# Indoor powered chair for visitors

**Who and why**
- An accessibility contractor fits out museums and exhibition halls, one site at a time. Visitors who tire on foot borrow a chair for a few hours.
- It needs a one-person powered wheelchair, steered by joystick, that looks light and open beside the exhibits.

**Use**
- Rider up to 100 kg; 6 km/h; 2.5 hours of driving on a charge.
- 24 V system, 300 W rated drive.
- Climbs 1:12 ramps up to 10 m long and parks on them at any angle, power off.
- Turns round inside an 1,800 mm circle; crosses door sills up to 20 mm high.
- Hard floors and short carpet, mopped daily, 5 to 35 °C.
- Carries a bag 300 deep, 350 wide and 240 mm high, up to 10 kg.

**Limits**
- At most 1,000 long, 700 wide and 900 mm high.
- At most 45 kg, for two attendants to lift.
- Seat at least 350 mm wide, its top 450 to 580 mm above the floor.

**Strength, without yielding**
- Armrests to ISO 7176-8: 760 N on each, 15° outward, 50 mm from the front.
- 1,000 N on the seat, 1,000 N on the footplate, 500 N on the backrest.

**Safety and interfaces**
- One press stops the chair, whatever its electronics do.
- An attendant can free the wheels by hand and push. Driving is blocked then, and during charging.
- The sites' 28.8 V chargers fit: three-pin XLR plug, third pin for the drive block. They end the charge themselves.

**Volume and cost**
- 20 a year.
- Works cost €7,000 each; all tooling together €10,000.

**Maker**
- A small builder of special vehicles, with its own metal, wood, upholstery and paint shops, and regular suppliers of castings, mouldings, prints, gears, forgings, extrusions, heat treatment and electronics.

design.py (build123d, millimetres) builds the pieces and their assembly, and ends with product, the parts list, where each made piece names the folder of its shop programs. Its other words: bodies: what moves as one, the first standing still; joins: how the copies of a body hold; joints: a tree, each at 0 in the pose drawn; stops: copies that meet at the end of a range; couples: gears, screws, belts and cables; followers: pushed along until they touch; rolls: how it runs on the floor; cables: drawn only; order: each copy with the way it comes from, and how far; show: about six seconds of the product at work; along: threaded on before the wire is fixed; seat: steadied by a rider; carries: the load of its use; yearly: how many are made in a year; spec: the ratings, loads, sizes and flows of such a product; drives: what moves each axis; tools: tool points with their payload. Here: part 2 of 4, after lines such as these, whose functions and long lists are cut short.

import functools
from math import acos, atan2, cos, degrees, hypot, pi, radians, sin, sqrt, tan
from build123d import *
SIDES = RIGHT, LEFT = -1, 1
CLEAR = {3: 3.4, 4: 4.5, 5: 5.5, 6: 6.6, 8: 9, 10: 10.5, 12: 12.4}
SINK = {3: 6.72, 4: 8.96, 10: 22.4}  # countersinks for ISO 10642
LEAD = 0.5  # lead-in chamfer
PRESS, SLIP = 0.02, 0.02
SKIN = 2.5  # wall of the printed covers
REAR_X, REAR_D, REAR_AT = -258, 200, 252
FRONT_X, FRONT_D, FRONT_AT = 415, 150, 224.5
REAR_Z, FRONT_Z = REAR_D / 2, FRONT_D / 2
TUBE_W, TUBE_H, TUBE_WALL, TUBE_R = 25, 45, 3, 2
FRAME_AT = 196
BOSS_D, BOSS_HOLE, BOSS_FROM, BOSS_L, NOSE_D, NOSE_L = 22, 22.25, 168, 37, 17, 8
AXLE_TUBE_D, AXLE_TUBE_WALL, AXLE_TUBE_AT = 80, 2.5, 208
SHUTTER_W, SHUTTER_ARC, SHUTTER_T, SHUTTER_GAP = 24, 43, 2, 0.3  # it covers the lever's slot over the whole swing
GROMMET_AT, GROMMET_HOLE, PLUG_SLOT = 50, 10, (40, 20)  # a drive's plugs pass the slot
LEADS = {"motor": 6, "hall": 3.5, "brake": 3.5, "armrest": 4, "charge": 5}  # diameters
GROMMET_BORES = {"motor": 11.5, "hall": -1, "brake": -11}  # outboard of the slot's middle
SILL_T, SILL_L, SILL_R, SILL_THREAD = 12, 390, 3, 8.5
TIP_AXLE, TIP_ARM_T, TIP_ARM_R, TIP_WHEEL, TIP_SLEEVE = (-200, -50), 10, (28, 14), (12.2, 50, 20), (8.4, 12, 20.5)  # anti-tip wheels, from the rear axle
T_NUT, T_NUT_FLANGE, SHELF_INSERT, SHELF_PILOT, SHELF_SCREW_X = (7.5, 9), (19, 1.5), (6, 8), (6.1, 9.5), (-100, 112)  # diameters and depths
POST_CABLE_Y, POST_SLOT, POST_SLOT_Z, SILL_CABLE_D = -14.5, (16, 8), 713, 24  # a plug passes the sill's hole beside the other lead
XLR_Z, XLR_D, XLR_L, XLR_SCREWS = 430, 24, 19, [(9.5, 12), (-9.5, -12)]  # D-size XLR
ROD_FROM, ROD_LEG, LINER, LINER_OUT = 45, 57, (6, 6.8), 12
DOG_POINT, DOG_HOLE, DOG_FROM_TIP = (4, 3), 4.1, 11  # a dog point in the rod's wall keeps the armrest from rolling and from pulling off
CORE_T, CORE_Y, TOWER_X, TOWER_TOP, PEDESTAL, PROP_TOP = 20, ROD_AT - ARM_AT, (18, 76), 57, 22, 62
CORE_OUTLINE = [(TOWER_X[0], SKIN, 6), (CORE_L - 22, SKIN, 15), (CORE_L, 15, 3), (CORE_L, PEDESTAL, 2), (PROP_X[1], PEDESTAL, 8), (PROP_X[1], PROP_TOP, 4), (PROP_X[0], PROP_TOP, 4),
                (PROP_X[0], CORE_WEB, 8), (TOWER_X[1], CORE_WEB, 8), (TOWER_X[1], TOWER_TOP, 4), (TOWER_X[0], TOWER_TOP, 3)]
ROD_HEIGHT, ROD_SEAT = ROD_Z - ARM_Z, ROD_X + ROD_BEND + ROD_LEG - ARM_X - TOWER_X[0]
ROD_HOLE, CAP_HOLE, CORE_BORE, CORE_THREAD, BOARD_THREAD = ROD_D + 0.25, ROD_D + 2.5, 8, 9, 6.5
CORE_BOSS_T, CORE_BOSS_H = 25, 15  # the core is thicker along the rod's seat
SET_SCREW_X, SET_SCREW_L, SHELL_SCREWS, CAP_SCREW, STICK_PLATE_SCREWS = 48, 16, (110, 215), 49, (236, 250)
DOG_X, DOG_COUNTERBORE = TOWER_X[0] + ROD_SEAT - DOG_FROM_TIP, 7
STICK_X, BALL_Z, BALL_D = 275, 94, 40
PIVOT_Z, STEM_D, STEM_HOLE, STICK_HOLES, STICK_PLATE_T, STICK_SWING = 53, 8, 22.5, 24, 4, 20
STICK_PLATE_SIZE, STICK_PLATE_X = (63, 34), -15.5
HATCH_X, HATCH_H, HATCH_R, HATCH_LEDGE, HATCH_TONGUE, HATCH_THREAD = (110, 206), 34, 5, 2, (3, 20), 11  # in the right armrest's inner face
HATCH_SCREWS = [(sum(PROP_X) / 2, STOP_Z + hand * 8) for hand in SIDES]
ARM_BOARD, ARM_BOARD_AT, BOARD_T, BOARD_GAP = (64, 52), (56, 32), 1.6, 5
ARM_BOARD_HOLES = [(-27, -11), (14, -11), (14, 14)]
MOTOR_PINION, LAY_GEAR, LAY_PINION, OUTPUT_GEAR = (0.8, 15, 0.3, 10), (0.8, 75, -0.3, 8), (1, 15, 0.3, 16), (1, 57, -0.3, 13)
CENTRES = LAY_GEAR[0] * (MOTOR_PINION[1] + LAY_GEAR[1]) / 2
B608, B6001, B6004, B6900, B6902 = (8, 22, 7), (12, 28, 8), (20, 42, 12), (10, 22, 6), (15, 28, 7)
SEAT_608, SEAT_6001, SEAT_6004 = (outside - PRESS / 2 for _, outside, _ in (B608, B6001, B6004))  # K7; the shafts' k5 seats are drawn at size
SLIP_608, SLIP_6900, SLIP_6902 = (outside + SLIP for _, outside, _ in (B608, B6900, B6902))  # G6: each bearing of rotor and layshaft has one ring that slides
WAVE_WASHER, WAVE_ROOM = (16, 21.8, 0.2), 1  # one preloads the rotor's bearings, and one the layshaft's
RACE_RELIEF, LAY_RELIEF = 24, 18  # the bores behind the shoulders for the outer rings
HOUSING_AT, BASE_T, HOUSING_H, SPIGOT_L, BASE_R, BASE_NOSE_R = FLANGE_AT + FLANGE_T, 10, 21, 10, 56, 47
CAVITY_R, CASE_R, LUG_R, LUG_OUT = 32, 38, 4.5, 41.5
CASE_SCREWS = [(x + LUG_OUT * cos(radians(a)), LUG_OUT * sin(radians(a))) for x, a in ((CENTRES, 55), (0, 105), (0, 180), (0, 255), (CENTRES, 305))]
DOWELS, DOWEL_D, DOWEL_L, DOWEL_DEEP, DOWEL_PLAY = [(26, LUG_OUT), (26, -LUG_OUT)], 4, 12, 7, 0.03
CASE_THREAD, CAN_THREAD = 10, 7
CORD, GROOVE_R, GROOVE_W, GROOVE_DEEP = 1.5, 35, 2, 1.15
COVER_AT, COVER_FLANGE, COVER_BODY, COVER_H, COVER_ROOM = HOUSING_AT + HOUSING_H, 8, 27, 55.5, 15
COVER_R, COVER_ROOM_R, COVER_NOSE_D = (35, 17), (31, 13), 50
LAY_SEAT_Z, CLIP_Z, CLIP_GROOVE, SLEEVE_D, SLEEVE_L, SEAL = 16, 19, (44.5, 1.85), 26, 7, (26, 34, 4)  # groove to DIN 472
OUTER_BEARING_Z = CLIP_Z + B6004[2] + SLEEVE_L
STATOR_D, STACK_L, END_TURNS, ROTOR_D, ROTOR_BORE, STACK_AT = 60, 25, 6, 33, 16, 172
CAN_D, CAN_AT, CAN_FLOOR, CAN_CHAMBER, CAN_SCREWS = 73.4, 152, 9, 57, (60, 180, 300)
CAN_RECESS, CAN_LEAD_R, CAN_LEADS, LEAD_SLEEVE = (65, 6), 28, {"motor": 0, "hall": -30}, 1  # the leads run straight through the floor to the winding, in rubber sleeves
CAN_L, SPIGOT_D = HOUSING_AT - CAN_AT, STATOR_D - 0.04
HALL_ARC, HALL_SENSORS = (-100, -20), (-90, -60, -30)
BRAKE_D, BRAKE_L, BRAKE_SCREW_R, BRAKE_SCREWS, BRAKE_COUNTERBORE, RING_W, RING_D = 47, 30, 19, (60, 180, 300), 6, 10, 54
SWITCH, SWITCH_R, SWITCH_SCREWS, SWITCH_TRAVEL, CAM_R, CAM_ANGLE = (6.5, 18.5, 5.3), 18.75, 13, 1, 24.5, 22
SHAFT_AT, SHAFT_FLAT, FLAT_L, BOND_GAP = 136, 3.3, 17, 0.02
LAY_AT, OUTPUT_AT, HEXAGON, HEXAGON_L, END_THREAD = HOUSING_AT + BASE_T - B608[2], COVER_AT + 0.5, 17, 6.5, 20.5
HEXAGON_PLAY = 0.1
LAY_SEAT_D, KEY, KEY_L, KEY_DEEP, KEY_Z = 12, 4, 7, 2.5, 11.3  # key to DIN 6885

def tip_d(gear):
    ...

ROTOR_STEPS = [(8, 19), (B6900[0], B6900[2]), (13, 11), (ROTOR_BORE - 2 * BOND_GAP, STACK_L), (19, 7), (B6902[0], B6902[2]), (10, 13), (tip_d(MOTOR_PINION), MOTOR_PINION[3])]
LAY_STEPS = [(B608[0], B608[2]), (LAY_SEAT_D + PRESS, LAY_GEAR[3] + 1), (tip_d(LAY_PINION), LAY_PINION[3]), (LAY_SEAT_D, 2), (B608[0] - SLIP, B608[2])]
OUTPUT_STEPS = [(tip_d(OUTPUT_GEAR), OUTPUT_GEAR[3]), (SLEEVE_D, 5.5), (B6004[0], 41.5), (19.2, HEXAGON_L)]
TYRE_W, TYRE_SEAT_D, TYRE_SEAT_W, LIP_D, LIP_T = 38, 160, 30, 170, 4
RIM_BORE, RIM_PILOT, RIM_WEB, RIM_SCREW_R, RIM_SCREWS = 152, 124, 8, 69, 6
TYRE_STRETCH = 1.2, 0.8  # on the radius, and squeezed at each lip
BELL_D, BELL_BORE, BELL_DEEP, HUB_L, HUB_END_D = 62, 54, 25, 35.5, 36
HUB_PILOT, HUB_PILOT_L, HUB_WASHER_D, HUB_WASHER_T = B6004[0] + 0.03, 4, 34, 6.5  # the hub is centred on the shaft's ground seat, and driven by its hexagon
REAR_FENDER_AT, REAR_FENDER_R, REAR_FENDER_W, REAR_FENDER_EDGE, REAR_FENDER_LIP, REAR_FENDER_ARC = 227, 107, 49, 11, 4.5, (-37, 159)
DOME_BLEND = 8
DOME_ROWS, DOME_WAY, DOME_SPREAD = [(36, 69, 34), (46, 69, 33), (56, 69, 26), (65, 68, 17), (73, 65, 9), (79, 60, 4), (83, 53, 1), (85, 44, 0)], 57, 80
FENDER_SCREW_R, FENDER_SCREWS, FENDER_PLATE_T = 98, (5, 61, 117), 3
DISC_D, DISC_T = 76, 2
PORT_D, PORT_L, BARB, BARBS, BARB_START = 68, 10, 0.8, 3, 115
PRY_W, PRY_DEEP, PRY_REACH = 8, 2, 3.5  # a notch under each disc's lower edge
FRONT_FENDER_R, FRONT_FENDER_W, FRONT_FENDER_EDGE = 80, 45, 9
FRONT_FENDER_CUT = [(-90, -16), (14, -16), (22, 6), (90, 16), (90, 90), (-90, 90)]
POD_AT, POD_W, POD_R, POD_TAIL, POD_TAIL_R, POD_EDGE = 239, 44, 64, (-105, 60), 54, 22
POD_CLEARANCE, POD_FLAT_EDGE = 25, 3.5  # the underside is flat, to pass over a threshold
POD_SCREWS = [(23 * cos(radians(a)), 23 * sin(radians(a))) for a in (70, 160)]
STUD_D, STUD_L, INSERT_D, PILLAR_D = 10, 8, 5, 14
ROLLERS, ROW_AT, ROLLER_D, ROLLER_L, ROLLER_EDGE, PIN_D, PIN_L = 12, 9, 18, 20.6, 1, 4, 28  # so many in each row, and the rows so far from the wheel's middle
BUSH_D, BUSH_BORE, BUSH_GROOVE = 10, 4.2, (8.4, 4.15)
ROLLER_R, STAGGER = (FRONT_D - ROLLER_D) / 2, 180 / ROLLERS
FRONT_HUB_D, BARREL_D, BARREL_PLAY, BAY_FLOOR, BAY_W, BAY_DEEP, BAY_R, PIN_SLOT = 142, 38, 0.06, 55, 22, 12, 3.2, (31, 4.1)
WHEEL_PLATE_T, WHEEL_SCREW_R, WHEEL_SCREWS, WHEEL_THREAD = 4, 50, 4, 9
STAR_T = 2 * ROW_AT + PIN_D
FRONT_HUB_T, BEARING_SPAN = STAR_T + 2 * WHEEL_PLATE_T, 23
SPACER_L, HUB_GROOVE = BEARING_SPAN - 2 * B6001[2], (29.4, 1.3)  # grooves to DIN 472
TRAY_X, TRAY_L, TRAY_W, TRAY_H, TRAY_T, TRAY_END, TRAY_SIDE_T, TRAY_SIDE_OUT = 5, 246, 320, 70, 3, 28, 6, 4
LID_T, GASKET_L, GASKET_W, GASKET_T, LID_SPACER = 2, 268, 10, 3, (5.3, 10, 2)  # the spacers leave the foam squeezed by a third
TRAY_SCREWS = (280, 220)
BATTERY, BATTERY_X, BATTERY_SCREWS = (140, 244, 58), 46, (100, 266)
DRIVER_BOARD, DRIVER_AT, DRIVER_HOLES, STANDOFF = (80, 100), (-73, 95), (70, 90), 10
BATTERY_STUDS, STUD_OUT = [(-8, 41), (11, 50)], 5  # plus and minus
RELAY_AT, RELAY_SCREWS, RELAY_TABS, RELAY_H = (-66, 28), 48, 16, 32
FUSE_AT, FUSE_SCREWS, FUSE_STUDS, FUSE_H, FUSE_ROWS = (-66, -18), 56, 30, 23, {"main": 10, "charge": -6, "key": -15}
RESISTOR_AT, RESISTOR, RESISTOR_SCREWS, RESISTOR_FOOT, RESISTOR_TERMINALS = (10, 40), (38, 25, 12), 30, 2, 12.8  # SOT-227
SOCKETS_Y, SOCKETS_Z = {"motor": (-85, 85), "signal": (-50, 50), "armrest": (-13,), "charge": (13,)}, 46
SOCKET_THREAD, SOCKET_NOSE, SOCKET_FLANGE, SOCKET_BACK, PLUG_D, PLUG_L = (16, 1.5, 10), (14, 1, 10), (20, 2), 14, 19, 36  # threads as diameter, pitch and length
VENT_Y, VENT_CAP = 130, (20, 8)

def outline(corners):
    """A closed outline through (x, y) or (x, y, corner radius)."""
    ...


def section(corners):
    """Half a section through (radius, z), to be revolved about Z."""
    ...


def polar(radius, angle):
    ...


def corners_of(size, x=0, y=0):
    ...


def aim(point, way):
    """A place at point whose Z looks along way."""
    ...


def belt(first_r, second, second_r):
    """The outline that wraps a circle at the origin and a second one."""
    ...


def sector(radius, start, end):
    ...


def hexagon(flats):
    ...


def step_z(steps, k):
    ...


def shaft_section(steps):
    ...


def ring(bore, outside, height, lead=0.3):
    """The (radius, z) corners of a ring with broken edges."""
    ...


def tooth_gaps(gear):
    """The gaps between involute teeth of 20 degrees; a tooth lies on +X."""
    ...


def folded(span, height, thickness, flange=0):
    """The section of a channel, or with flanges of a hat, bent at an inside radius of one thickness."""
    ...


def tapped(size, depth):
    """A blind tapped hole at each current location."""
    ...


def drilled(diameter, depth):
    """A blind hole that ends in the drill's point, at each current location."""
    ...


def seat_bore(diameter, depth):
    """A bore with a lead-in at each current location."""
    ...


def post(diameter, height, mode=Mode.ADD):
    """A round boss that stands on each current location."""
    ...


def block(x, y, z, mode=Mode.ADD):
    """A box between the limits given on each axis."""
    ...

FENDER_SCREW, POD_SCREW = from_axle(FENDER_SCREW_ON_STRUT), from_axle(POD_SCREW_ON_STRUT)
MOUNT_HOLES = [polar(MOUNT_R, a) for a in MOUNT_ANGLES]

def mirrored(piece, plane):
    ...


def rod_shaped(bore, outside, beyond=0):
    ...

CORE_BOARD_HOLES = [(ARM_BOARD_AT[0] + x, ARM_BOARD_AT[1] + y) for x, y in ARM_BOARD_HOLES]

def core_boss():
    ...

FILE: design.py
def make_armrest_core():
    with BuildPart() as core:
        extrude(outline(CORE_OUTLINE), CORE_T / 2, both=True)
        extrude(core_boss(), CORE_BOSS_T / 2, both=True)
        with Locations(aim((TOWER_X[0], ROD_HEIGHT, 0), (-1, 0, 0))):
            seat_bore(ROD_HOLE, LEAD)
            drilled(ROD_HOLE, ROD_SEAT)
            Hole(CORE_BORE / 2, TOWER_X[1] - TOWER_X[0] + 3)
        with Locations(aim((TOWER_X[0], CAP_SCREW, 0), (-1, 0, 0))):
            tapped(4, CORE_THREAD)
        with Locations(aim((SET_SCREW_X, TOWER_TOP, 0), (0, 1, 0))):
            Hole(6 / 2, TOWER_TOP - ROD_HEIGHT)
        with Locations(aim((DOG_X, SKIN, 0), (0, -1, 0))):
            drilled(CLEAR[6], DOG_COUNTERBORE)
            Hole(6 / 2, ROD_HEIGHT - SKIN)
        with Locations(*[aim((x, y, -CORE_T / 2), (0, 0, -1)) for x, y in HATCH_SCREWS]):
            tapped(4, HATCH_THREAD)
        with Locations(*[aim((x, SKIN, 0), (0, -1, 0)) for x in SHELL_SCREWS], *[aim((x, PEDESTAL, 0), (0, 1, 0)) for x in STICK_PLATE_SCREWS]):
            tapped(4, CORE_THREAD)
        with Locations(*[(x, y, CORE_T / 2) for x, y in CORE_BOARD_HOLES]):
            tapped(3, BOARD_THREAD)
    return core.part


def make_joystick_plate():
    with BuildPart() as plate:
        with BuildSketch():
            with Locations((STICK_PLATE_X, 0)):
                RectangleRounded(*STICK_PLATE_SIZE, 3)
            with Locations(*[(x - STICK_X, -CORE_Y) for x in STICK_PLATE_SCREWS]):
                Circle(CLEAR[4] / 2, mode=Mode.SUBTRACT)
        extrude(amount=STICK_PLATE_T)
        with Locations(*corners_of((STICK_HOLES, STICK_HOLES))):
            Hole(3 / 2)
    return plate.part


def make_joystick_ball():
    with BuildPart() as ball:
        Sphere(BALL_D / 2)
        with Locations(aim((0, 0, -BALL_D / 2), (0, 0, -1))):
            Hole(STEM_D / 2 + 0.1, BALL_D / 2)
    return ball.part


def board(size, holes):
    with BuildPart() as bare:
        with BuildSketch():
            RectangleRounded(*size, 3)
            with Locations(*holes):
                Circle(3.2 / 2, mode=Mode.SUBTRACT)
        extrude(amount=BOARD_T)
    return bare.part


def make_joystick_board():
    return board(ARM_BOARD, ARM_BOARD_HOLES)


def make_motor_driver_board():
    return board(DRIVER_BOARD, corners_of(DRIVER_HOLES))


# ---------------------------------------------------------------- rear drive: Z points outboard, X toward the layshaft

def case_outline():
    with BuildSketch() as case:
        add(belt(CASE_R, (CENTRES, 0), CASE_R))
        with Locations(*CASE_SCREWS, *DOWELS):
            Circle(LUG_R)
        fillet([v for v in case.vertices() if any(abs(hypot(v.X - x, v.Y - y) - LUG_R) < 0.01 and abs(hypot(v.X - min(max(v.X, 0), CENTRES), v.Y) - CASE_R) < 0.01
                                                  for x, y in CASE_SCREWS + DOWELS)], 4.5)
    return case.sketch


def base_outline():
    return belt(BASE_R, (CENTRES, 0), BASE_NOSE_R)


def race_track(radius):
    return belt(radius, (CENTRES, 0), radius)


def can_screws(radius, z):
    return [aim((*polar(radius, a), z), (*polar(1, a), 0)) for a in CAN_SCREWS]


def make_gear_housing():
    with BuildPart() as housing:
        extrude(base_outline(), BASE_T)
        extrude(case_outline(), HOUSING_H)
        revolve(section([(0, 0), (0, -SPIGOT_L), (SPIGOT_D / 2 - LEAD, -SPIGOT_L), (SPIGOT_D / 2, LEAD - SPIGOT_L), (SPIGOT_D / 2, 0)]), Axis.Z)
        extrude(Plane.XY.offset(BASE_T) * race_track(CAVITY_R), HOUSING_H, mode=Mode.SUBTRACT)
        with BuildSketch(Plane.XY.offset(HOUSING_H)):
            add(race_track(GROOVE_R + GROOVE_W / 2))
            add(race_track(GROOVE_R - GROOVE_W / 2), mode=Mode.SUBTRACT)
        extrude(amount=-GROOVE_DEEP, mode=Mode.SUBTRACT)
        with Locations(aim((0, 0, -SPIGOT_L), (0, 0, -1))):
            seat_bore(SLIP_6902, B6902[2])
            Hole(RACE_RELIEF / 2)
        with Locations((CENTRES, 0, BASE_T)):
            seat_bore(SLIP_608, B608[2] + WAVE_ROOM)
        with Locations(*MOUNT_HOLES):
            Hole(CLEAR[6] / 2)
        with Locations(*[(x, y, HOUSING_H) for x, y in CASE_SCREWS]):
            tapped(4, CASE_THREAD)
        with Locations(*[(x, y, HOUSING_H) for x, y in DOWELS]):
            Hole(DOWEL_D / 2, DOWEL_DEEP)
        with Locations(*can_screws(STATOR_D / 2, -SPIGOT_L / 2)):
            tapped(3, CAN_THREAD)
    return housing.part


def cover_body_outline():
    return belt(COVER_R[0], (CENTRES, 0), COVER_R[1])


def cover_room_outline():
    return belt(COVER_ROOM_R[0], (CENTRES, 0), COVER_ROOM_R[1])


def make_gear_cover():
    with BuildPart() as cover:
        extrude(case_outline(), COVER_FLANGE)
        extrude(cover_body_outline(), COVER_BODY)
        post(COVER_NOSE_D, COVER_H)
        extrude(cover_room_outline(), COVER_ROOM, mode=Mode.SUBTRACT)
        with Locations(aim((0, 0, COVER_ROOM), (0, 0, -1))):
            seat_bore(SEAT_6004, OUTER_BEARING_Z + B6004[2] - COVER_ROOM)
        with Locations((0, 0, COVER_H)):
            seat_bore(SEAL[1], COVER_H)
        with Locations((0, 0, CLIP_Z - CLIP_GROOVE[1])):
            post(*CLIP_GROOVE, Mode.SUBTRACT)
        with Locations(aim((CENTRES, 0, COVER_ROOM), (0, 0, -1))):
            seat_bore(SEAT_608, LAY_SEAT_Z + B608[2] - COVER_ROOM)
            Hole(LAY_RELIEF / 2, LAY_SEAT_Z + B608[2] + 1 - COVER_ROOM)
        with Locations(*CASE_SCREWS):
            Hole(CLEAR[4] / 2)
        with Locations(*DOWELS):
            Hole((DOWEL_D + DOWEL_PLAY) / 2)
    return cover.part


TAIL_FLOOR = CAN_FLOOR - B6900[2] - WAVE_ROOM
CAN_BORE = [(STATOR_D / 2 + LEAD, CAN_L), (STATOR_D / 2, CAN_L - LEAD), (STATOR_D / 2, STACK_AT - CAN_AT), (CAN_CHAMBER / 2, STACK_AT - CAN_AT), (CAN_CHAMBER / 2, CAN_FLOOR),
            (SLIP_6900 / 2 + LEAD, CAN_FLOOR), (SLIP_6900 / 2, CAN_FLOOR - LEAD), (SLIP_6900 / 2, TAIL_FLOOR), (9, TAIL_FLOOR), (9, 0)]
CAN_LEAD_HOLES = {name: (polar(CAN_LEAD_R, angle), LEADS[name] + 2 * LEAD_SLEEVE) for name, angle in CAN_LEADS.items()}
CAN_OUTSIDE = [(CAN_D / 2 - 1, 0), (CAN_D / 2, 1), (CAN_D / 2, CAN_L - LEAD), (CAN_D / 2 - LEAD, CAN_L)]
SUNK = 0.3  # the can's screws lie so far under its skin


def make_motor_can():
    with BuildPart() as can:
        revolve(section(CAN_OUTSIDE + CAN_BORE), Axis.Z)
        with Locations(*[aim(polar(BRAKE_SCREW_R, a), (0, 0, -1)) for a in BRAKE_SCREWS]):
            Hole(3 / 2, CAN_FLOOR)
        with Locations((0, 0, CAN_FLOOR)):
            post(*CAN_RECESS, Mode.SUBTRACT)
        for at, size in CAN_LEAD_HOLES.values():
            with Locations(aim(at, (0, 0, -1))):
                Hole(size / 2, CAN_FLOOR)
        with Locations(*can_screws(CAN_D / 2, CAN_L - SPIGOT_L / 2)):
            CounterSinkHole(CLEAR[3] / 2, SINK[3] / 2 + SUNK, 10, 90)
    return can.part


def make_rotor_shaft():
    with BuildPart() as shaft:
        revolve(shaft_section(ROTOR_STEPS), Axis.Z)
        extrude(Plane.XY.offset(step_z(ROTOR_STEPS, 7)) * tooth_gaps(MOTOR_PINION), MOTOR_PINION[3], dir=(0, 0, 1), mode=Mode.SUBTRACT)
        block((SHAFT_FLAT, 6), (-6, 6), (0, FLAT_L), Mode.SUBTRACT)
    return shaft.part


def key_outline():
    with BuildSketch(Plane.YZ.offset(LAY_SEAT_D / 2 - KEY_DEEP)) as key:
        with Locations((0, KEY_Z)):
            SlotOverall(KEY_L, KEY, rotation=90)
    return key.sketch


def make_layshaft():
    with BuildPart() as shaft:
        revolve(shaft_section(LAY_STEPS), Axis.Z)
        extrude(Plane.XY.offset(step_z(LAY_STEPS, 2)) * tooth_gaps(LAY_PINION), LAY_PINION[3], dir=(0, 0, 1), mode=Mode.SUBTRACT)
        extrude(key_outline(), KEY, dir=(1, 0, 0), mode=Mode.SUBTRACT)
    return shaft.part


KEYWAY_TO = LAY_SEAT_D / 2 + 1.8


def make_lay_gear():
    with BuildPart() as gear:
        revolve(section(ring(LAY_SEAT_D, tip_d(LAY_GEAR), LAY_GEAR[3])), Axis.Z)
        extrude(tooth_gaps(LAY_GEAR), LAY_GEAR[3], dir=(0, 0, 1), mode=Mode.SUBTRACT)
        block((0, KEYWAY_TO), (-KEY / 2, KEY / 2), (0, LAY_GEAR[3]), Mode.SUBTRACT)
    return gear.part


def make_output_shaft():
    with BuildPart() as shaft:
        revolve(shaft_section(OUTPUT_STEPS), Axis.Z)
        extrude(tooth_gaps(OUTPUT_GEAR), OUTPUT_GEAR[3], dir=(0, 0, 1), mode=Mode.SUBTRACT)
        with BuildSketch(Plane.XY.offset(step_z(OUTPUT_STEPS, 3))):
            Circle(HEXAGON)
            add(hexagon(HEXAGON - HEXAGON_PLAY), mode=Mode.SUBTRACT)
        extrude(amount=HEXAGON_L, mode=Mode.SUBTRACT)
        with Locations((0, 0, step_z(OUTPUT_STEPS, 4))):
            tapped(10, END_THREAD)
    return shaft.part


SLEEVE_PROFILE = ring(B6004[0] + 0.05, SLEEVE_D, SLEEVE_L)


def make_shaft_sleeve():
    with BuildPart() as sleeve:
        revolve(section(SLEEVE_PROFILE), Axis.Z)
    return sleeve.part


def stud_end(length):
    """The (radius, z) corners of an M6 stud and its relief, under a shoulder at z = 0."""
    return [(0, -length), (3 - 0.6, -length), (3, 0.6 - length), (3, -STUD_RELIEF), (2.35, -STUD_RELIEF), (2.35, 0)]


LEVER_FROM, LEVER_THREAD, LEVER_STEM, STUD_RELIEF = 33, 8, (8, 18), 2
LEVER_PROFILE = [*stud_end(LEVER_THREAD), (LEVER_STEM[0] / 2, 0), (LEVER_STEM[0] / 2, LEVER_STEM[1]), (7, 21), (7, 33), (5, 35), (0, 35)]


def make_release_lever():
    with BuildPart() as lever:
        revolve(section(LEVER_PROFILE), Axis.Z)
    return lever.part


def make_slot_shutter():
    """It rides on the lever's stem, between the knob and the axle tube, whose curve keeps it square."""
    inside, knob = AXLE_TUBE_D / 2 + SHUTTER_GAP, LEVER_FROM + LEVER_STEM[1]
    with BuildPart() as shutter:
        extrude(sector(inside + SHUTTER_T, -SHUTTER_ARC, SHUTTER_ARC), SHUTTER_W / 2, both=True)
        with Locations(Pos(inside - SHUTTER_T, 0, 0) * Rot(0, 90, 0) * Rot(0, 0, 45)):
            post(LEVER_STEM[0] + 5, knob - inside + SHUTTER_T)
            Hole(LEVER_STEM[0] / 2 + SHUTTER_GAP / 2)
        Hole(inside)
    return shutter.part


RIM_L = LIP_T + TYRE_SEAT_W
RIM_OUTSIDE = [(LIP_D / 2 - LEAD, 0), (LIP_D / 2, LEAD), (LIP_D / 2, LIP_T - LEAD), (LIP_D / 2 - LEAD, LIP_T), (TYRE_SEAT_D / 2, LIP_T), (TYRE_SEAT_D / 2, RIM_L - 2), (TYRE_SEAT_D / 2 - 2, RIM_L)]
RIM_INSIDE = [(RIM_PILOT / 2 + LEAD, RIM_L), (RIM_PILOT / 2, RIM_L - LEAD), (RIM_PILOT / 2, RIM_L - RIM_WEB), (RIM_BORE / 2, RIM_L - RIM_WEB), (RIM_BORE / 2, LEAD), (RIM_BORE / 2 + LEAD, 0)]
RIM_HOLES = [polar(RIM_SCREW_R, k * 360 / RIM_SCREWS) for k in range(RIM_SCREWS)]


def make_rim():
    with BuildPart() as rim:
        revolve(section(RIM_OUTSIDE + RIM_INSIDE), Axis.Z)
        with Locations(*[(x, y, RIM_L) for x, y in RIM_HOLES]):
            Hole(4 / 2, RIM_WEB)
    return rim.part


HUB_OUTSIDE = [(RIM_PILOT / 2 - 0.03 - LEAD, -2), (RIM_PILOT / 2 - 0.03, LEAD - 2), (RIM_PILOT / 2 - 0.03, 0), (LIP_D / 2 - LEAD, 0), (LIP_D / 2, LEAD), (LIP_D / 2, LIP_T - LEAD),
               (LIP_D / 2 - LEAD, LIP_T), (BELL_D / 2 + 3, LIP_T), (BELL_D / 2, LIP_T + 3), (BELL_D / 2, BELL_DEEP), (HUB_END_D / 2, HUB_L)]
HUB_INSIDE = [(HEXAGON / 2, HUB_L), (HEXAGON / 2, BELL_DEEP + HUB_PILOT_L), (HUB_PILOT / 2, BELL_DEEP + HUB_PILOT_L), (HUB_PILOT / 2, BELL_DEEP + 0.3), (HUB_PILOT / 2 + 0.3, BELL_DEEP),
              (BELL_BORE / 2 - 1.5, BELL_DEEP), (BELL_BORE / 2, BELL_DEEP - 1.5), (BELL_BORE / 2, LEAD - 2), (BELL_BORE / 2 + LEAD, -2)]


def make_wheel_hub():
    with BuildPart() as hub:
        revolve(section(HUB_OUTSIDE + HUB_INSIDE), Axis.Z)
        extrude(hexagon(HEXAGON), HUB_L, mode=Mode.SUBTRACT)
        with Locations(*[(x, y, LIP_T) for x, y in RIM_HOLES]):
            CounterSinkHole(CLEAR[4] / 2, SINK[4] / 2, LIP_T, 90)
    return hub.part


HUB_WASHER_OUTSIDE = [(HUB_WASHER_D / 2 - 0.3, 0), (HUB_WASHER_D / 2, 0.3), (HUB_WASHER_D / 2, HUB_WASHER_T - 1), (HUB_WASHER_D / 2 - 1, HUB_WASHER_T)]
HUB_WASHER_INSIDE = [(SINK[10] / 2, HUB_WASHER_T), (CLEAR[10] / 2, HUB_WASHER_T - (SINK[10] - CLEAR[10]) / 2), (CLEAR[10] / 2, 0)]


def make_hub_washer():
    with BuildPart() as washer:
        revolve(section(HUB_WASHER_OUTSIDE + HUB_WASHER_INSIDE), Axis.Z)
    return washer.part


FENDER_HOLES = [polar(FENDER_SCREW_R, a) for a in FENDER_SCREWS]


def make_fender_plate():
    with BuildPart() as plate:
        with BuildSketch():
            add(belt(BASE_R + 2, (CENTRES, 0), BASE_NOSE_R + 6))
            add(sector(REAR_FENDER_R - REAR_FENDER_LIP + 1, *REAR_FENDER_ARC))
            add(race_track(CASE_R + 1), mode=Mode.SUBTRACT)
            with Locations(*CASE_SCREWS, *DOWELS):
                Circle(LUG_R + 2, mode=Mode.SUBTRACT)
            with Locations(*MOUNT_HOLES):
                Circle(CLEAR[6] / 2, mode=Mode.SUBTRACT)
            with Locations(*FENDER_HOLES):
                Circle(CLEAR[4] / 2, mode=Mode.SUBTRACT)
        extrude(amount=FENDER_PLATE_T)
    return plate.part


# ---------------------------------------------------------------- fenders, pods and discs: Z points outboard, Y up on the right side

def dome_form(inset):
    """The rear hub's dome, which swells up and forward into the fender's roof."""
    swell = lambda angle: cos(radians(angle) * 90 / DOME_SPREAD) ** 2 if abs(angle) < DOME_SPREAD else 0
    top = DOME_ROWS[-1][0]
    with BuildPart() as dome:
        for z, radius, more in DOME_ROWS:
            with BuildSketch(Plane.XY.offset(z - inset * z / top)):
                with BuildLine():
                    Spline(*[polar(radius - inset * (radius / 69) ** 3 + more * swell(a), DOME_WAY + a) for a in range(-180, 180, 15)], periodic=True)
                make_face()
        loft()
    return dome.part


def disc_port(top):
    """The recess for a disc in a face at that height, the collar that its barbs catch behind, and the notch to pry it out by."""
    floor, edge = top - DISC_T, -DISC_D / 2
    with Locations((0, 0, floor - PORT_L)):
        post(PORT_D + 2 * SKIN, PORT_L)
    with Locations((0, 0, floor - SKIN)):
        post(DISC_D + 2 * SKIN, SKIN + 1)
    block((-PRY_W / 2 - SKIN, PRY_W / 2 + SKIN), (edge - PRY_REACH - SKIN, -PORT_D / 2), (floor - PRY_DEEP - SKIN, floor + 0.5))
    with Locations((0, 0, top)):
        Hole(DISC_D / 2 + 0.3, DISC_T)
        Hole(PORT_D / 2, DISC_T + PORT_L)
    block((-PRY_W / 2, PRY_W / 2), (edge - PRY_REACH, edge + 2), (floor - PRY_DEEP, top), Mode.SUBTRACT)

@functools.cache
def make_right_rear_fender():
    lip = REAR_FENDER_R - REAR_FENDER_LIP - 0.3
    with BuildPart() as fender:
        revolve(section([(0, 0), (REAR_FENDER_R, 0, REAR_FENDER_LIP), (REAR_FENDER_R, REAR_FENDER_W, REAR_FENDER_EDGE), (0, REAR_FENDER_W)]), Axis.Z)
        extrude(sector(2 * REAR_FENDER_R, *REAR_FENDER_ARC), REAR_FENDER_W, dir=(0, 0, 1), mode=Mode.INTERSECT)
        add(dome_form(0))
        fillet([edge for edge in fender.edges().filter_by(GeomType.BSPLINE) if all(abs((edge @ share).Z - REAR_FENDER_W) < 2 for share in (0, 0.5, 1))], DOME_BLEND)
        revolve(section([(0, 0), (lip, 0), (lip, SKIN), (REAR_FENDER_R - SKIN, REAR_FENDER_LIP), (REAR_FENDER_R - SKIN, REAR_FENDER_W - SKIN, REAR_FENDER_EDGE - SKIN),
                         (0, REAR_FENDER_W - SKIN)]), Axis.Z, mode=Mode.SUBTRACT)
        add(dome_form(3), mode=Mode.SUBTRACT)
        disc_port(DOME_ROWS[-1][0])
        for angle in FENDER_SCREWS:
            revolve(Rot(0, 0, angle - 3) * section([(FENDER_SCREW_R - 4.5, 0), (lip, 0), (REAR_FENDER_R - 1, REAR_FENDER_LIP), (REAR_FENDER_R - 1, 6), (FENDER_SCREW_R - 4.5, 6)]), Axis.Z, 6)
        with Locations(*FENDER_HOLES):
            post(INSERT_D, 6, Mode.SUBTRACT)
    return fender.part


def make_left_rear_fender():
    return mirrored(make_right_rear_fender(), Plane.XZ)


def make_wheel_disc():
    with BuildPart() as disc:
        revolve(section([(PORT_D / 2 - 1.8, 0), (PORT_D / 2 - 0.2, 0), (PORT_D / 2 - 0.2, 0.2 - PORT_L), (PORT_D / 2 + BARB, -PORT_L - BARB), (PORT_D / 2 - 0.6, -PORT_L - 4),
                         (PORT_D / 2 - 1.8, -PORT_L - 4)]), Axis.Z)
        with BuildSketch():
            with PolarLocations(PORT_D / 2, BARBS, BARB_START):
                Rectangle(10, 8)
        extrude(amount=-2 * PORT_L, mode=Mode.INTERSECT)
        revolve(section([(0, 0), (DISC_D / 2, 0), (DISC_D / 2, DISC_T, 0.8), (0, DISC_T)]), Axis.Z)
    return disc.part


@functools.cache
def make_right_front_fender():
    half = FRONT_FENDER_W / 2
    with BuildPart() as fender:
        for inset, mode in ((0, Mode.ADD), (SKIN, Mode.SUBTRACT)):
            revolve(section([(0, inset - half), (FRONT_FENDER_R - inset, inset - half, FRONT_FENDER_EDGE - inset),
                             (FRONT_FENDER_R - inset, half - inset, FRONT_FENDER_EDGE - inset), (0, half - inset)]), Axis.Z, mode=mode)
        extrude(outline(FRONT_FENDER_CUT), FRONT_FENDER_W, both=True, mode=Mode.INTERSECT)
        with Locations((0, 0, -half)):
            post(BOSS_D + 0.6, SKIN, Mode.SUBTRACT)
        with Locations((0, 0, half)):
            Hole(19 / 2, SKIN)
        with Locations((FENDER_SCREW.X, FENDER_SCREW.Y, FRAME_AT - FRONT_AT)):
            post(STUD_D, FRONT_AT - FRAME_AT - half)
            post(INSERT_D, 7, Mode.SUBTRACT)
        with Locations(*[(x, y, half) for x, y in POD_SCREWS]):
            post(STUD_D, STUD_L)
            post(INSERT_D, STUD_L, Mode.SUBTRACT)
    return fender.part


def make_left_front_fender():
    return mirrored(make_right_front_fender(), Plane.XZ)


POD_STEP = FRONT_AT + FRONT_FENDER_W / 2 + 0.5 - POD_AT


def pod_form(inset):
    with BuildPart() as form:
        extrude(Plane.XY.offset(inset) * belt(POD_R - inset, POD_TAIL, POD_TAIL_R - inset), POD_W - 2 * inset, dir=(0, 0, 1))
        fillet(form.edges().group_by(Axis.Z)[-1], POD_EDGE - inset)
        fillet(form.edges().group_by(Axis.Z)[0], 4 - inset)
        split(bisect_by=Plane.ZX.offset(POD_CLEARANCE - FRONT_Z + inset), keep=Keep.TOP)
        fillet(form.faces().sort_by(Axis.Y)[0].edges(), POD_FLAT_EDGE - inset)
        post(2 * (FRONT_FENDER_R + 1.5 + inset), POD_STEP + inset, Mode.SUBTRACT)
    return form.part


@functools.cache
def make_right_pod():
    with BuildPart() as pod:
        add(pod_form(0))
        add(pod_form(SKIN), mode=Mode.SUBTRACT)
        disc_port(POD_W)
        with Locations(*[(x, y, POD_STEP) for x, y in POD_SCREWS]):
            post(STUD_D + 5, STUD_L - 0.5 + SKIN)
            post(STUD_D + 0.5, STUD_L - 0.5, Mode.SUBTRACT)
            post(CLEAR[4], 2 * STUD_L, Mode.SUBTRACT)
        with Locations((0, 0, POD_STEP)):
            post(20, SKIN, Mode.SUBTRACT)
        with Locations((POD_SCREW.X, POD_SCREW.Y, FRAME_AT - POD_AT)):  # the pillar that takes a knock on the tail to the strut
            post(PILLAR_D, POD_AT - FRAME_AT + POD_W - 1)
            post(INSERT_D, 9, Mode.SUBTRACT)
    return pod.part


def make_left_pod():
    return mirrored(make_right_pod(), Plane.XZ)


# ---------------------------------------------------------------- front wheel

WHEEL_HOLES = [polar(WHEEL_SCREW_R, (k / WHEEL_SCREWS + 0.5 / ROLLERS) * 360) for k in range(WHEEL_SCREWS)]
ROLLER_ANGLES = [k * 360 / ROLLERS for k in range(ROLLERS)]
ROWS = Rot(180, 0, 0) * Rot(0, 0, STAGGER), Pos()  # the inner and the outer row, each with its Z away from the wheel's middle


def spokes():
    with BuildSketch() as star:
        Circle(FRONT_HUB_D / 2)
        with PolarLocations(BAY_FLOOR + 15, ROLLERS):
            RectangleRounded(30, BAY_W, BAY_R, mode=Mode.SUBTRACT)
    return star.sketch


def pin_slot():
    with BuildSketch() as slot:
        with Locations((ROLLER_R, 0)):
            SlotOverall(*PIN_SLOT, rotation=90)
    return slot.sketch


def make_front_hub():
    with BuildPart() as hub:
        Cylinder(BARREL_D / 2, FRONT_HUB_T)
        chamfer(hub.edges().filter_by(GeomType.CIRCLE), LEAD)
        Cylinder(FRONT_HUB_D / 2, STAR_T)
        for row in ROWS:
            with BuildSketch(row * Pos(0, 0, STAR_T / 2)):
                Circle(FRONT_HUB_D)
                add(spokes(), mode=Mode.SUBTRACT)
            extrude(amount=-BAY_DEEP, mode=Mode.SUBTRACT)
            with BuildSketch(row * Pos(0, 0, STAR_T / 2)):
                with PolarLocations(0, ROLLERS):
                    add(pin_slot())
            extrude(amount=-PIN_D, mode=Mode.SUBTRACT)
            with Locations(row * Pos(0, 0, FRONT_HUB_T / 2)):
                seat_bore(SEAT_6001, FRONT_HUB_T)
            with Locations(row * Pos(0, 0, SPACER_L / 2 - HUB_GROOVE[1])):
                post(*HUB_GROOVE, Mode.SUBTRACT)
            with Locations(*[row * Pos(x, y, STAR_T / 2) for x, y in WHEEL_HOLES]):
                tapped(4, WHEEL_THREAD)
    return hub.part


def make_wheel_plate():
    with BuildPart() as plate:
        extrude(spokes(), WHEEL_PLATE_T)
        Hole((BARREL_D + BARREL_PLAY) / 2)
        with Locations(*[(x, y, WHEEL_PLATE_T) for x, y in WHEEL_HOLES]):
            CounterSinkHole(CLEAR[4] / 2, SINK[4] / 2, WHEEL_PLATE_T, 90)
    return plate.part


def roller_form():
    """A barrel whose crown follows the wheel's rim."""
    end_r = sqrt((FRONT_D / 2) ** 2 - (ROLLER_L / 2) ** 2) - ROLLER_R
    with BuildPart() as form:
        with BuildSketch(Plane.XZ) as half:
            with BuildLine():
                ThreePointArc((end_r, -ROLLER_L / 2), (ROLLER_D / 2, 0), (end_r, ROLLER_L / 2))
                Polyline((end_r, ROLLER_L / 2), (0, ROLLER_L / 2), (0, -ROLLER_L / 2), (end_r, -ROLLER_L / 2))
            make_face()
            fillet(half.vertices().group_by(Axis.X)[-1], ROLLER_EDGE)
        revolve(axis=Axis.Z)
    return form.part


BUSH_L = BAY_W - 0.4


def bush_form():
    """The groove keys the tread."""
    with BuildPart() as form:
        Cylinder(BUSH_D / 2, BUSH_L)
        Cylinder(BUSH_D, BUSH_GROOVE[1], mode=Mode.SUBTRACT)
        Cylinder(BUSH_GROOVE[0] / 2, BUSH_GROOVE[1])
    return form.part


def make_roller():
    with BuildPart() as roller:
        add(roller_form())
        add(bush_form(), mode=Mode.SUBTRACT)
    return roller.part


def make_roller_bush():
    with BuildPart() as bush:
        add(bush_form())
        Hole(BUSH_BORE / 2)
    return bush.part


COLLAR_OUTSIDE = [(BOSS_D / 2 - 0.3, 0), (BOSS_D / 2, 0.3), (BOSS_D / 2, NOSE_L - 4.5), (NOSE_D / 2, NOSE_L - 2), (NOSE_D / 2, NOSE_L - 0.3), (NOSE_D / 2 - 0.3, NOSE_L)]
COLLAR_INSIDE = [(CLEAR[12] / 2 + 0.3, NOSE_L), (CLEAR[12] / 2, NOSE_L - 0.3), (CLEAR[12] / 2, 0.3), (CLEAR[12] / 2 + 0.3, 0)]


def make_axle_collar():
    """It spreads the axle bolt's pull from the bearing's inner ring over the whole face of the welded boss."""
    with BuildPart() as collar:
        revolve(section(COLLAR_OUTSIDE + COLLAR_INSIDE), Axis.Z)
    return collar.part


SPACER_PROFILE = ring(CLEAR[12], NOSE_D, SPACER_L)


def make_axle_spacer():
    with BuildPart() as spacer:
        revolve(section(SPACER_PROFILE), Axis.Z)
    return spacer.part


# ---------------------------------------------------------------- battery tray

DRIVER_STANDOFFS = [at for side in SIDES for at in corners_of(DRIVER_HOLES, DRIVER_AT[0], side * DRIVER_AT[1])]
TRAY_NUTS = corners_of(BATTERY_SCREWS, BATTERY_X) + [(at[0] + hand * pitch / 2, at[1]) for at, pitch in ((RELAY_AT, RELAY_SCREWS), (FUSE_AT, FUSE_SCREWS)) for hand in SIDES]
WALL_HOLES = [(y, SOCKETS_Z, SOCKET_THREAD[0] + 0.3) for places in (*SOCKETS_Y.values(), [VENT_Y]) for y in places]
CLINCH_HOLE, STANDOFF_D = 6.4, 4.2
FLANGE_HOLES = [(corners_of(TRAY_SCREWS), CLEAR[6])]
FLOOR_HOLES = [(TRAY_NUTS, CLINCH_HOLE), (DRIVER_STANDOFFS, STANDOFF_D)]
RESISTOR_HOLES = [(hand * RESISTOR_SCREWS / 2, 0) for hand in SIDES]
SIDE_HOLES = [(RESISTOR_AT[0] + x, RESISTOR_AT[1] + y) for x, y in RESISTOR_HOLES]
LID = TRAY_L + 2 * TRAY_END, TRAY_W + 2 * TRAY_SIDE_T


def make_battery_tray():
    with BuildPart() as tray:
        extrude(Plane.XZ * folded(TRAY_L, TRAY_H, TRAY_T, TRAY_END), TRAY_W / 2, both=True)
        for holes, size in FLANGE_HOLES + FLOOR_HOLES:
            with Locations(*holes):
                Hole(size / 2)
        for y, z, size in WALL_HOLES:
            with Locations(aim((-TRAY_L / 2, y, z), (-1, 0, 0))):
                Hole(size / 2, TRAY_T)
    return tray.part


def make_tray_side():
    """Welded tight across each end of the tray, and dressed flush on top; it is also a braking resistor's heat sink."""
    half = [(TRAY_L / 2 + TRAY_SIDE_OUT, -TRAY_SIDE_OUT, 8), (LID[0] / 2, TRAY_H - 10, 8), (LID[0] / 2, TRAY_H)]
    with BuildPart() as side:
        extrude(outline(half + [(-x, *rest) for x, *rest in reversed(half)]), TRAY_SIDE_T)
        with Locations(*SIDE_HOLES):
            Hole(4 / 2)
    return side.part


def make_tray_lid():
    with BuildPart() as lid:
        with BuildSketch():
            RectangleRounded(*LID, 3)
            with Locations(*corners_of(TRAY_SCREWS)):
                Circle(CLEAR[6] / 2, mode=Mode.SUBTRACT)
        extrude(amount=LID_T)
    return lid.part


# ---------------------------------------------------------------- bought parts

def screw_of(size, length, head, key, top, depth):
    """A screw from its head's (radius, z) corners, with a hexagon socket."""
    tip = min(0.12 * size, 0.6)
    with BuildPart() as screw:
        revolve(section([(0, -length), (size / 2 - tip, -length), (size / 2, tip - length), *head, (0, top)]), Axis.Z)
        with BuildSketch(Plane.XY.offset(top)):
            RegularPolygon(key / 2, 6, major_radius=False)
        extrude(amount=-depth, mode=Mode.SUBTRACT)
    return screw.part


def make_cap_screw(size, length):
    r, key = {3: (2.75, 2.5), 4: (3.5, 3), 6: (5, 5), 8: (6.5, 6), 12: (9, 10)}[size]
    return screw_of(size, length, [(size / 2, 0), (r, 0), (r, 0.9 * size), (r - 0.1 * size, size)], key, size, 0.55 * size)


def make_button_screw(size, length):
    r, key, top = {3: (2.85, 2, 1.65), 4: (3.8, 2.5, 2.2), 5: (4.75, 3, 2.75), 8: (7, 5, 4.4)}[size]
    return screw_of(size, length, [(size / 2, 0), (r, 0), (r, 0.15 * top), (0.8 * r, 0.65 * top, 0.4 * r), (0.62 * key, top)], key, top, 0.6 * top)


def make_countersunk_screw(size, length):
    return screw_of(size, length, [(size / 2, -0.62 * size), (1.12 * size, 0)], {3: 2, 4: 2.5, 10: 6}[size], 0, 0.44 * size)


def make_set_screw(size, length):
    return screw_of(size, length, [(size / 2, 0)], size / 2, 0, 0.52 * size)


def make_dog_screw(size, length):
    with BuildPart() as screw:
        add(make_set_screw(size, length - DOG_POINT[1]))
        with Locations((0, 0, -length)):
            post(*DOG_POINT)
    return screw.part


def make_tapping_screw(size, length):
    r, top = 0.95 * size, 0.83 * size
    with BuildPart() as screw:
        revolve(section([(0, -length), (0.1 * size, -length), (size / 2, 0.8 * size - length), (size / 2, 0), (r, 0), (r, 0.58 * top), (0.66 * r, top), (0, top)]), Axis.Z)
        with Locations((0, 0, top)):
            Box(size, 0.22 * size, 1.1 * top, mode=Mode.SUBTRACT)
            Box(0.22 * size, size, 1.1 * top, mode=Mode.SUBTRACT)
    return screw.part


def make_locknut(size):
    flats, height, top = {6: (10, 5.2, 7), 8: (13, 6.8, 9.2), 12: (18, 10.8, 14.4)}[size]
    with BuildPart() as nut:
        with BuildSketch():
            RegularPolygon(flats / 2, 6, major_radius=False)
        extrude(amount=height)
        post(0.9 * flats, top)
        Hole(size / 2)
    return nut.part


def make_washer(bore, outside, thickness):
    with BuildPart() as washer:
        post(outside, thickness)
        Hole(bore / 2)
    return washer.part


def make_insert(length):
    with BuildPart() as insert:
        with Locations((0, 0, -length)):
            post(INSERT_D, length)
        Hole(4 / 2)
    return insert.part


def make_clinch_nut():
    with BuildPart() as nut:
        revolve(section([(2.5, -0.9), (CLINCH_HOLE / 2, -0.9), (CLINCH_HOLE / 2, 0), (4.35, 0), (4.35, 2), (2.5, 2)]), Axis.Z)
    return nut.part


def make_pin(diameter, length):
    with BuildPart() as pin:
        post(diameter, length)
        chamfer(pin.edges().filter_by(GeomType.CIRCLE), 0.4)
    return pin.part


def make_inner_ring(bearing):
    bore, outside, width = bearing
    return make_washer(bore, bore + 0.32 * (outside - bore), width)


def make_outer_ring(bearing):
    bore, outside, width = bearing
    with BuildPart() as race:
        revolve(section(ring(bore + 0.35 * (outside - bore), outside, width)), Axis.Z)
    return race.part


def make_circlip(groove):
    outside, width = groove
    with BuildPart() as clip:
        add(make_washer(outside - 6, outside, width - 0.1))
        block((-outside, 0), (-3, 3), (0, width), Mode.SUBTRACT)
    return clip.part


def make_wave_washer():
    bore, outside, thickness = WAVE_WASHER
    with BuildPart() as washer:
        for start in range(0, 360, 120):
            rises = {start + a: (WAVE_ROOM + 0.2 - thickness) * sin(radians(1.5 * a)) ** 2 for a in range(0, 121, 15)}
            loft([Rot(0, 0, a) * section([(bore / 2, z), (outside / 2, z), (outside / 2, z + thickness), (bore / 2, z + thickness)]) for a, z in rises.items()], ruled=True)
    return washer.part


def make_t_nut():
    with BuildPart() as nut:
        post(*T_NUT_FLANGE)
        with Locations((0, 0, -T_NUT[1])):
            post(T_NUT[0] + 2 * PRESS, T_NUT[1])
        Hole(6 / 2)
    return nut.part


def make_shaft_seal():
    bore, outside, width = SEAL
    with BuildPart() as seal:
        revolve(section([(outside / 2, 0), (outside / 2, width), (bore / 2 + 0.6, width), (bore / 2 - 0.15, 1.2), (bore / 2 + 1, 0.5), (bore / 2 + 1.6, width - 1.2),
                         (outside / 2 - 1.2, width - 1.2), (outside / 2 - 1.2, 0)]), Axis.Z)
    return seal.part


def make_cover_o_ring():
    with BuildPart() as o_ring:
        with BuildSketch(Plane.XZ):
            with Locations((-GROOVE_R, 0)):
                Circle(CORD / 2)
        sweep(path=race_track(GROOVE_R).wire())
    return o_ring.part


def make_gear_key():
    with BuildPart() as key:
        extrude(key_outline(), KEY, dir=(1, 0, 0))
    return key.part


def make_motor_stator():
    r, bore = STATOR_D / 2 - PRESS, ROTOR_D / 2 + 0.5
    with BuildPart() as stator:
        revolve(section([(bore, 0), (bore + 1.5, 0), (bore + 1.5, -END_TURNS, 2), (r - 2.5, -END_TURNS, 2), (r - 2.5, 0), (r, 0), (r, STACK_L), (r - 2.5, STACK_L),
                         (r - 2.5, STACK_L + END_TURNS, 2), (bore + 1.5, STACK_L + END_TURNS, 2), (bore + 1.5, STACK_L), (bore, STACK_L)]), Axis.Z)
    return stator.part


def make_hall_board():
    """The motor's maker sets it on the winding, so that its sensors read the rotor's own magnets at the right angle."""
    bore = ROTOR_D / 2 + 0.5
    with BuildPart() as hall:
        extrude(Plane.XY.offset(-END_TURNS) * sector(CAN_LEAD_R, *HALL_ARC), BOARD_T, dir=(0, 0, -1))
        Hole(bore)
        with Locations(*[Rot(0, 0, a) * Pos(bore + 0.7, 0, -END_TURNS / 2 - 0.5) for a in HALL_SENSORS]):
            Box(1.2, 4, END_TURNS - 1)
    return hall.part


def make_motor_rotor():
    with BuildPart() as rotor:
        revolve(section(ring(ROTOR_BORE, ROTOR_D, STACK_L)), Axis.Z)
    return rotor.part


def shaft_end():
    with BuildSketch() as end:
        Circle(ROTOR_STEPS[0][0] / 2 + BOND_GAP)
        with Locations((SHAFT_FLAT + BOND_GAP + 2, 0)):
            Rectangle(4, 10, mode=Mode.SUBTRACT)
    return end.sketch


SWITCH_HOLES = [(SWITCH_R, hand * SWITCH_SCREWS / 2) for hand in SIDES]


def make_brake_body():
    with BuildPart() as brake:
        post(BRAKE_D, BRAKE_L)
        with Locations((0, 0, BRAKE_L)):
            Hole(15 / 2, 18)
        with Locations((0, 0, BRAKE_L - 8)):
            post(31, 4.4, Mode.SUBTRACT)
        with Locations(*[aim(polar(BRAKE_SCREW_R, a), (0, 0, -1)) for a in BRAKE_SCREWS]):
            CounterBoreHole(CLEAR[3] / 2, 6 / 2, BRAKE_COUNTERBORE, BRAKE_L)
        with Locations(*[aim(at, (0, 0, -1)) for at in SWITCH_HOLES]):
            Hole(3 / 2, 8)
    return brake.part


def make_brake_disc():
    with BuildPart() as disc:
        revolve(section([(r, BRAKE_L - z) for r, z in ((0, 12), (7, 12), (7, 7.8), (15, 7.8), (15, 3.8), (7, 3.8), (7, 1), (0, 1))]), Axis.Z)
        extrude(shaft_end(), BRAKE_L, mode=Mode.SUBTRACT)
    return disc.part


def make_brake_release_ring():
    with BuildPart() as cam:
        post(RING_D, RING_W)
        block((0, LEVER_FROM), (-6, 6), (0, RING_W))
        Hole(BRAKE_D / 2 + 0.05)
        with Locations(aim((LEVER_FROM, 0, RING_W / 2), (1, 0, 0))):
            Hole(6 / 2, LEVER_THREAD + 1)
        with BuildSketch(Rot(0, 0, 180)):  # the lobe that holds the switch in while the brake is set
            with BuildLine():
                CenterArc((0, 0), CAM_R, -CAM_ANGLE, 2 * CAM_ANGLE)
                CenterArc((0, 0), RING_D / 2, -CAM_ANGLE - 10, 2 * CAM_ANGLE + 20)
                for hand in SIDES:
                    Line(polar(CAM_R, hand * CAM_ANGLE), polar(RING_D / 2, hand * (CAM_ANGLE + 10)))
            make_face()
        extrude(amount=SWITCH[2], dir=(0, 0, -1))
    return cam.part


PLUNGER_AXIS = aim((SWITCH_R, 0, -SWITCH[2] / 2), (1, 0, 0))
PLUNGER_D, PLUNGER_COLLAR = 2.6, (3.6, 3)


def make_release_switch():
    with BuildPart() as switch:
        with Locations(PLUNGER_AXIS.position):
            Box(*SWITCH)
        with Locations(*SWITCH_HOLES):
            Hole(CLEAR[3] / 2)
        with Locations(PLUNGER_AXIS * Pos(0, 0, -2)):
            post(PLUNGER_COLLAR[0] + 0.1, PLUNGER_COLLAR[1] + SWITCH_TRAVEL, Mode.SUBTRACT)
            post(PLUNGER_D + 0.1, SWITCH[0], Mode.SUBTRACT)
    return switch.part


def make_switch_plunger():
    reach = CAM_R - SWITCH_R - PLUNGER_D / 2
    with BuildPart() as plunger:
        with Locations(PLUNGER_AXIS * Pos(0, 0, -2)):
            post(*PLUNGER_COLLAR)
            post(PLUNGER_D, reach + 2)
        with Locations(PLUNGER_AXIS * Pos(0, 0, reach)):
            Sphere(PLUNGER_D / 2)
    return plunger.part


def make_tyre():
    r, seat = REAR_D / 2, TYRE_SEAT_D / 2
    half = [(seat - TYRE_STRETCH[0], TYRE_SEAT_W / 2 + TYRE_STRETCH[1]), (LIP_D / 2 + 0.5, TYRE_SEAT_W / 2 + TYRE_STRETCH[1]), (LIP_D / 2 + 2, TYRE_W / 2), (r, TYRE_W / 2, 12), (r, 5.5), (r - 2, 5), (r - 2, 3.5), (r, 3)]
    with BuildPart() as tyre:
        revolve(section([(x, -z, *rest) for x, z, *rest in half] + half[::-1]), Axis.Z)
    return tyre.part


def make_tip_wheel():
    with BuildPart() as wheel:
        revolve(section(ring(*TIP_WHEEL, 1)), Axis.Z)
    return wheel.part


GROMMET_LIP, TUBE_GRIP = (1.2, 2.5), AXLE_TUBE_WALL + 1.4


def make_oval_grommet(wall):
    with BuildPart() as grommet:
        with BuildSketch():
            SlotOverall(*PLUG_SLOT)
        extrude(amount=wall)
        for z, way in ((0, -1), (wall, 1)):
            for out, more in ((0, 2 * GROMMET_LIP[0]), (way * GROMMET_LIP[1], 0)):
                with BuildSketch(Plane.XY.offset(z + out)):
                    SlotOverall(PLUG_SLOT[0] + more, PLUG_SLOT[1] + more)
            loft()
        for name, x in GROMMET_BORES.items():
            with Locations((x, 0)):
                Hole(LEADS[name] / 2)
    return grommet.part


def make_lead_grommet():
    hole, bore, (lip, high) = GROMMET_HOLE / 2, LEADS["charge"] / 2 + 0.25, GROMMET_LIP
    with BuildPart() as grommet:
        revolve(section([(bore, -high, 0.8), (hole, -high), (hole + lip, 0), (hole, 0), (hole, TUBE_WALL), (hole + lip, TUBE_WALL), (hole, TUBE_WALL + high), (bore, TUBE_WALL + high, 0.8)]), Axis.Z)
    return grommet.part


def make_lead_sleeve(name):
    return make_washer(LEADS[name], CAN_LEAD_HOLES[name][1] + 0.2, CAN_FLOOR)


def make_sill_bush():
    with BuildPart() as bush:
        post(SILL_CABLE_D + 0.04, SILL_T)
        with Locations((0, 0, -1.5)):
            post(SILL_CABLE_D + 3, 1.5)
        Hole(SILL_CABLE_D / 2 - 1.2)
    return bush.part


def make_rod_liner():
    return rod_shaped(*LINER, LINER_OUT)


def make_post_plug():
    with BuildPart() as plug:
        with BuildSketch():
            RectangleRounded(TUBE_W, TUBE_H, TUBE_R)
        extrude(amount=2)
        with BuildSketch():
            RectangleRounded(TUBE_W - 2 * TUBE_WALL + 0.04, TUBE_H - 2 * TUBE_WALL + 0.04, 1)
            Rectangle(TUBE_W - 10, TUBE_H - 10, mode=Mode.SUBTRACT)
        extrude(amount=-7)
    return plug.part


def make_battery():
    with BuildPart() as pack:
        Box(*BATTERY, align=(Align.CENTER, Align.CENTER, Align.MIN))
        fillet(pack.edges().filter_by(Axis.Z) + pack.edges().group_by(Axis.Z)[-1], 5)
        with BuildSketch():
            RectangleRounded(BATTERY_SCREWS[0] + 20, BATTERY_SCREWS[1] + 16, 5)
            with Locations(*corners_of(BATTERY_SCREWS)):
                Circle(CLEAR[6] / 2, mode=Mode.SUBTRACT)
        extrude(amount=3)
        with Locations(*[aim((-BATTERY[0] / 2, y, z), (-1, 0, 0)) for y, z in BATTERY_STUDS]):
            post(8, STUD_OUT)
    return pack.part


def footed(pitch, width):
    with BuildSketch() as foot:
        RectangleRounded(pitch + 12, width, 3)
        with Locations((-pitch / 2, 0), (pitch / 2, 0)):
            Circle(CLEAR[5] / 2 + 0.2, mode=Mode.SUBTRACT)
    return foot.sketch


def make_main_relay():
    with BuildPart() as relay:
        extrude(footed(RELAY_SCREWS, 16), 3)
        block((-15, 15), (-14, 14), (0, 26))
        for x in (-RELAY_TABS / 2, RELAY_TABS / 2):
            block((x - 0.6, x + 0.6), (-10, -0.5), (26, RELAY_H))
            block((x - 0.4, x + 0.4), (5, 11), (26, RELAY_H))
    return relay.part


def make_fuse_holder():
    main, *blades = FUSE_ROWS.values()
    with BuildPart() as holder:
        extrude(footed(FUSE_SCREWS, 16), 3)
        block((-21, 21), (-21, 21), (0, 14))
        block((-6, 6), (main - 6, main + 6), (14, 20))
        with Locations((-FUSE_STUDS / 2, main, 0), (FUSE_STUDS / 2, main, 0)):
            post(5, FUSE_H)
        for y in blades:
            block((-6, 13), (y - 2.5, y + 2.5), (14, 22))
            block((-FUSE_STUDS / 2 - 0.4, 0.4 - FUSE_STUDS / 2), (y - 3, y + 3), (14, FUSE_H))
    return holder.part


def make_braking_resistor():
    length, width, height = RESISTOR
    with BuildPart() as resistor:
        with BuildSketch():
            RectangleRounded(length, width, 3)
            with Locations(*RESISTOR_HOLES):
                Circle(4.2 / 2, mode=Mode.SUBTRACT)
        extrude(amount=RESISTOR_FOOT)
        block((-10.5, 10.5), (-width / 2, width / 2), (0, height))
        with Locations(*[(0, hand * RESISTOR_TERMINALS / 2, height) for hand in SIDES]):
            post(7, 3)
    return resistor.part


def make_lid_gasket():
    with BuildPart() as gasket:
        with BuildSketch():
            Rectangle(GASKET_L, LID[1])
            Rectangle(GASKET_L - 2 * GASKET_W, LID[1] - 2 * GASKET_W, mode=Mode.SUBTRACT)
        extrude(amount=-GASKET_T)
    return gasket.part


def make_vent():
    with BuildPart() as vent:
        post(*VENT_CAP)
        fillet(vent.edges().group_by(Axis.Z)[-1], 2)
        with Locations((0, 0, -SOCKET_THREAD[2])):
            post(SOCKET_THREAD[0], SOCKET_THREAD[2])
    return vent.part


NOSE_TOP = SOCKET_FLANGE[1] + SOCKET_NOSE[2]


def make_wall_socket():
    body, flange, nose = SOCKET_THREAD[0] / 2, SOCKET_FLANGE[0] / 2, SOCKET_NOSE[0] / 2
    with BuildPart() as socket:
        revolve(section([(0, -SOCKET_BACK), (body - 2, -SOCKET_BACK), (body - 2, -SOCKET_THREAD[2]), (body, -SOCKET_THREAD[2]), (body, 0), (flange, 0), (flange, SOCKET_FLANGE[1]),
                         (nose, SOCKET_FLANGE[1]), (nose, NOSE_TOP), (0, NOSE_TOP)]), Axis.Z)
    return socket.part


def make_wall_nut():
    with BuildPart() as nut:
        extrude(hexagon(19), 3.5)
        Hole(SOCKET_THREAD[0] / 2)
    return nut.part


def make_plug():
    foot, end, nose = SOCKET_FLANGE[1] + 1, SOCKET_FLANGE[1] + PLUG_L, SOCKET_NOSE[0] / 2
    with BuildPart() as plug:
        revolve(section([(0, NOSE_TOP), (nose, NOSE_TOP), (nose, foot), (PLUG_D / 2, foot), (PLUG_D / 2, 20), (PLUG_D / 2 - 2, 22), (PLUG_D / 2 - 2, end, 1.5), (0, end)]), Axis.Z)
    return plug.part


def make_charging_socket():
    with BuildPart() as xlr:
        with BuildSketch():
            RectangleRounded(26, 31, 3.5)
            with Locations(*XLR_SCREWS):
                Circle(3 / 2, mode=Mode.SUBTRACT)
        extrude(amount=4)
        with Locations((0, 0, -XLR_L)):
            post(XLR_D - 0.4, XLR_L)
        with Locations((0, 0, 4)):
            Hole(19.4 / 2, 16)
        with Locations((0, 0, -12)):
            post(16, 15)
        with Locations((-4, 0, 3), (4, 0, 3), (0, -4, 3)):
            Hole(2.5 / 2, 12)
    return xlr.part


STICK_DROP = PIVOT_Z - PEDESTAL - STICK_PLATE_T
YOKE_R, PIVOT_BALL, GIMBAL_NECK, STEM_THREAD = 10, 7, (9, 8), 9


def make_joystick_module():
    with BuildPart() as module:
        with BuildSketch(Plane.XY.offset(-STICK_DROP)):
            RectangleRounded(31, 31, 3)
            with Locations(*corners_of((STICK_HOLES, STICK_HOLES))):
                Circle(CLEAR[3] / 2, mode=Mode.SUBTRACT)
        extrude(amount=3)
        with Locations((0, 0, -STICK_DROP)):
            post(26, STICK_DROP + 3)
        Sphere(YOKE_R + 0.05, mode=Mode.SUBTRACT)
    return module.part
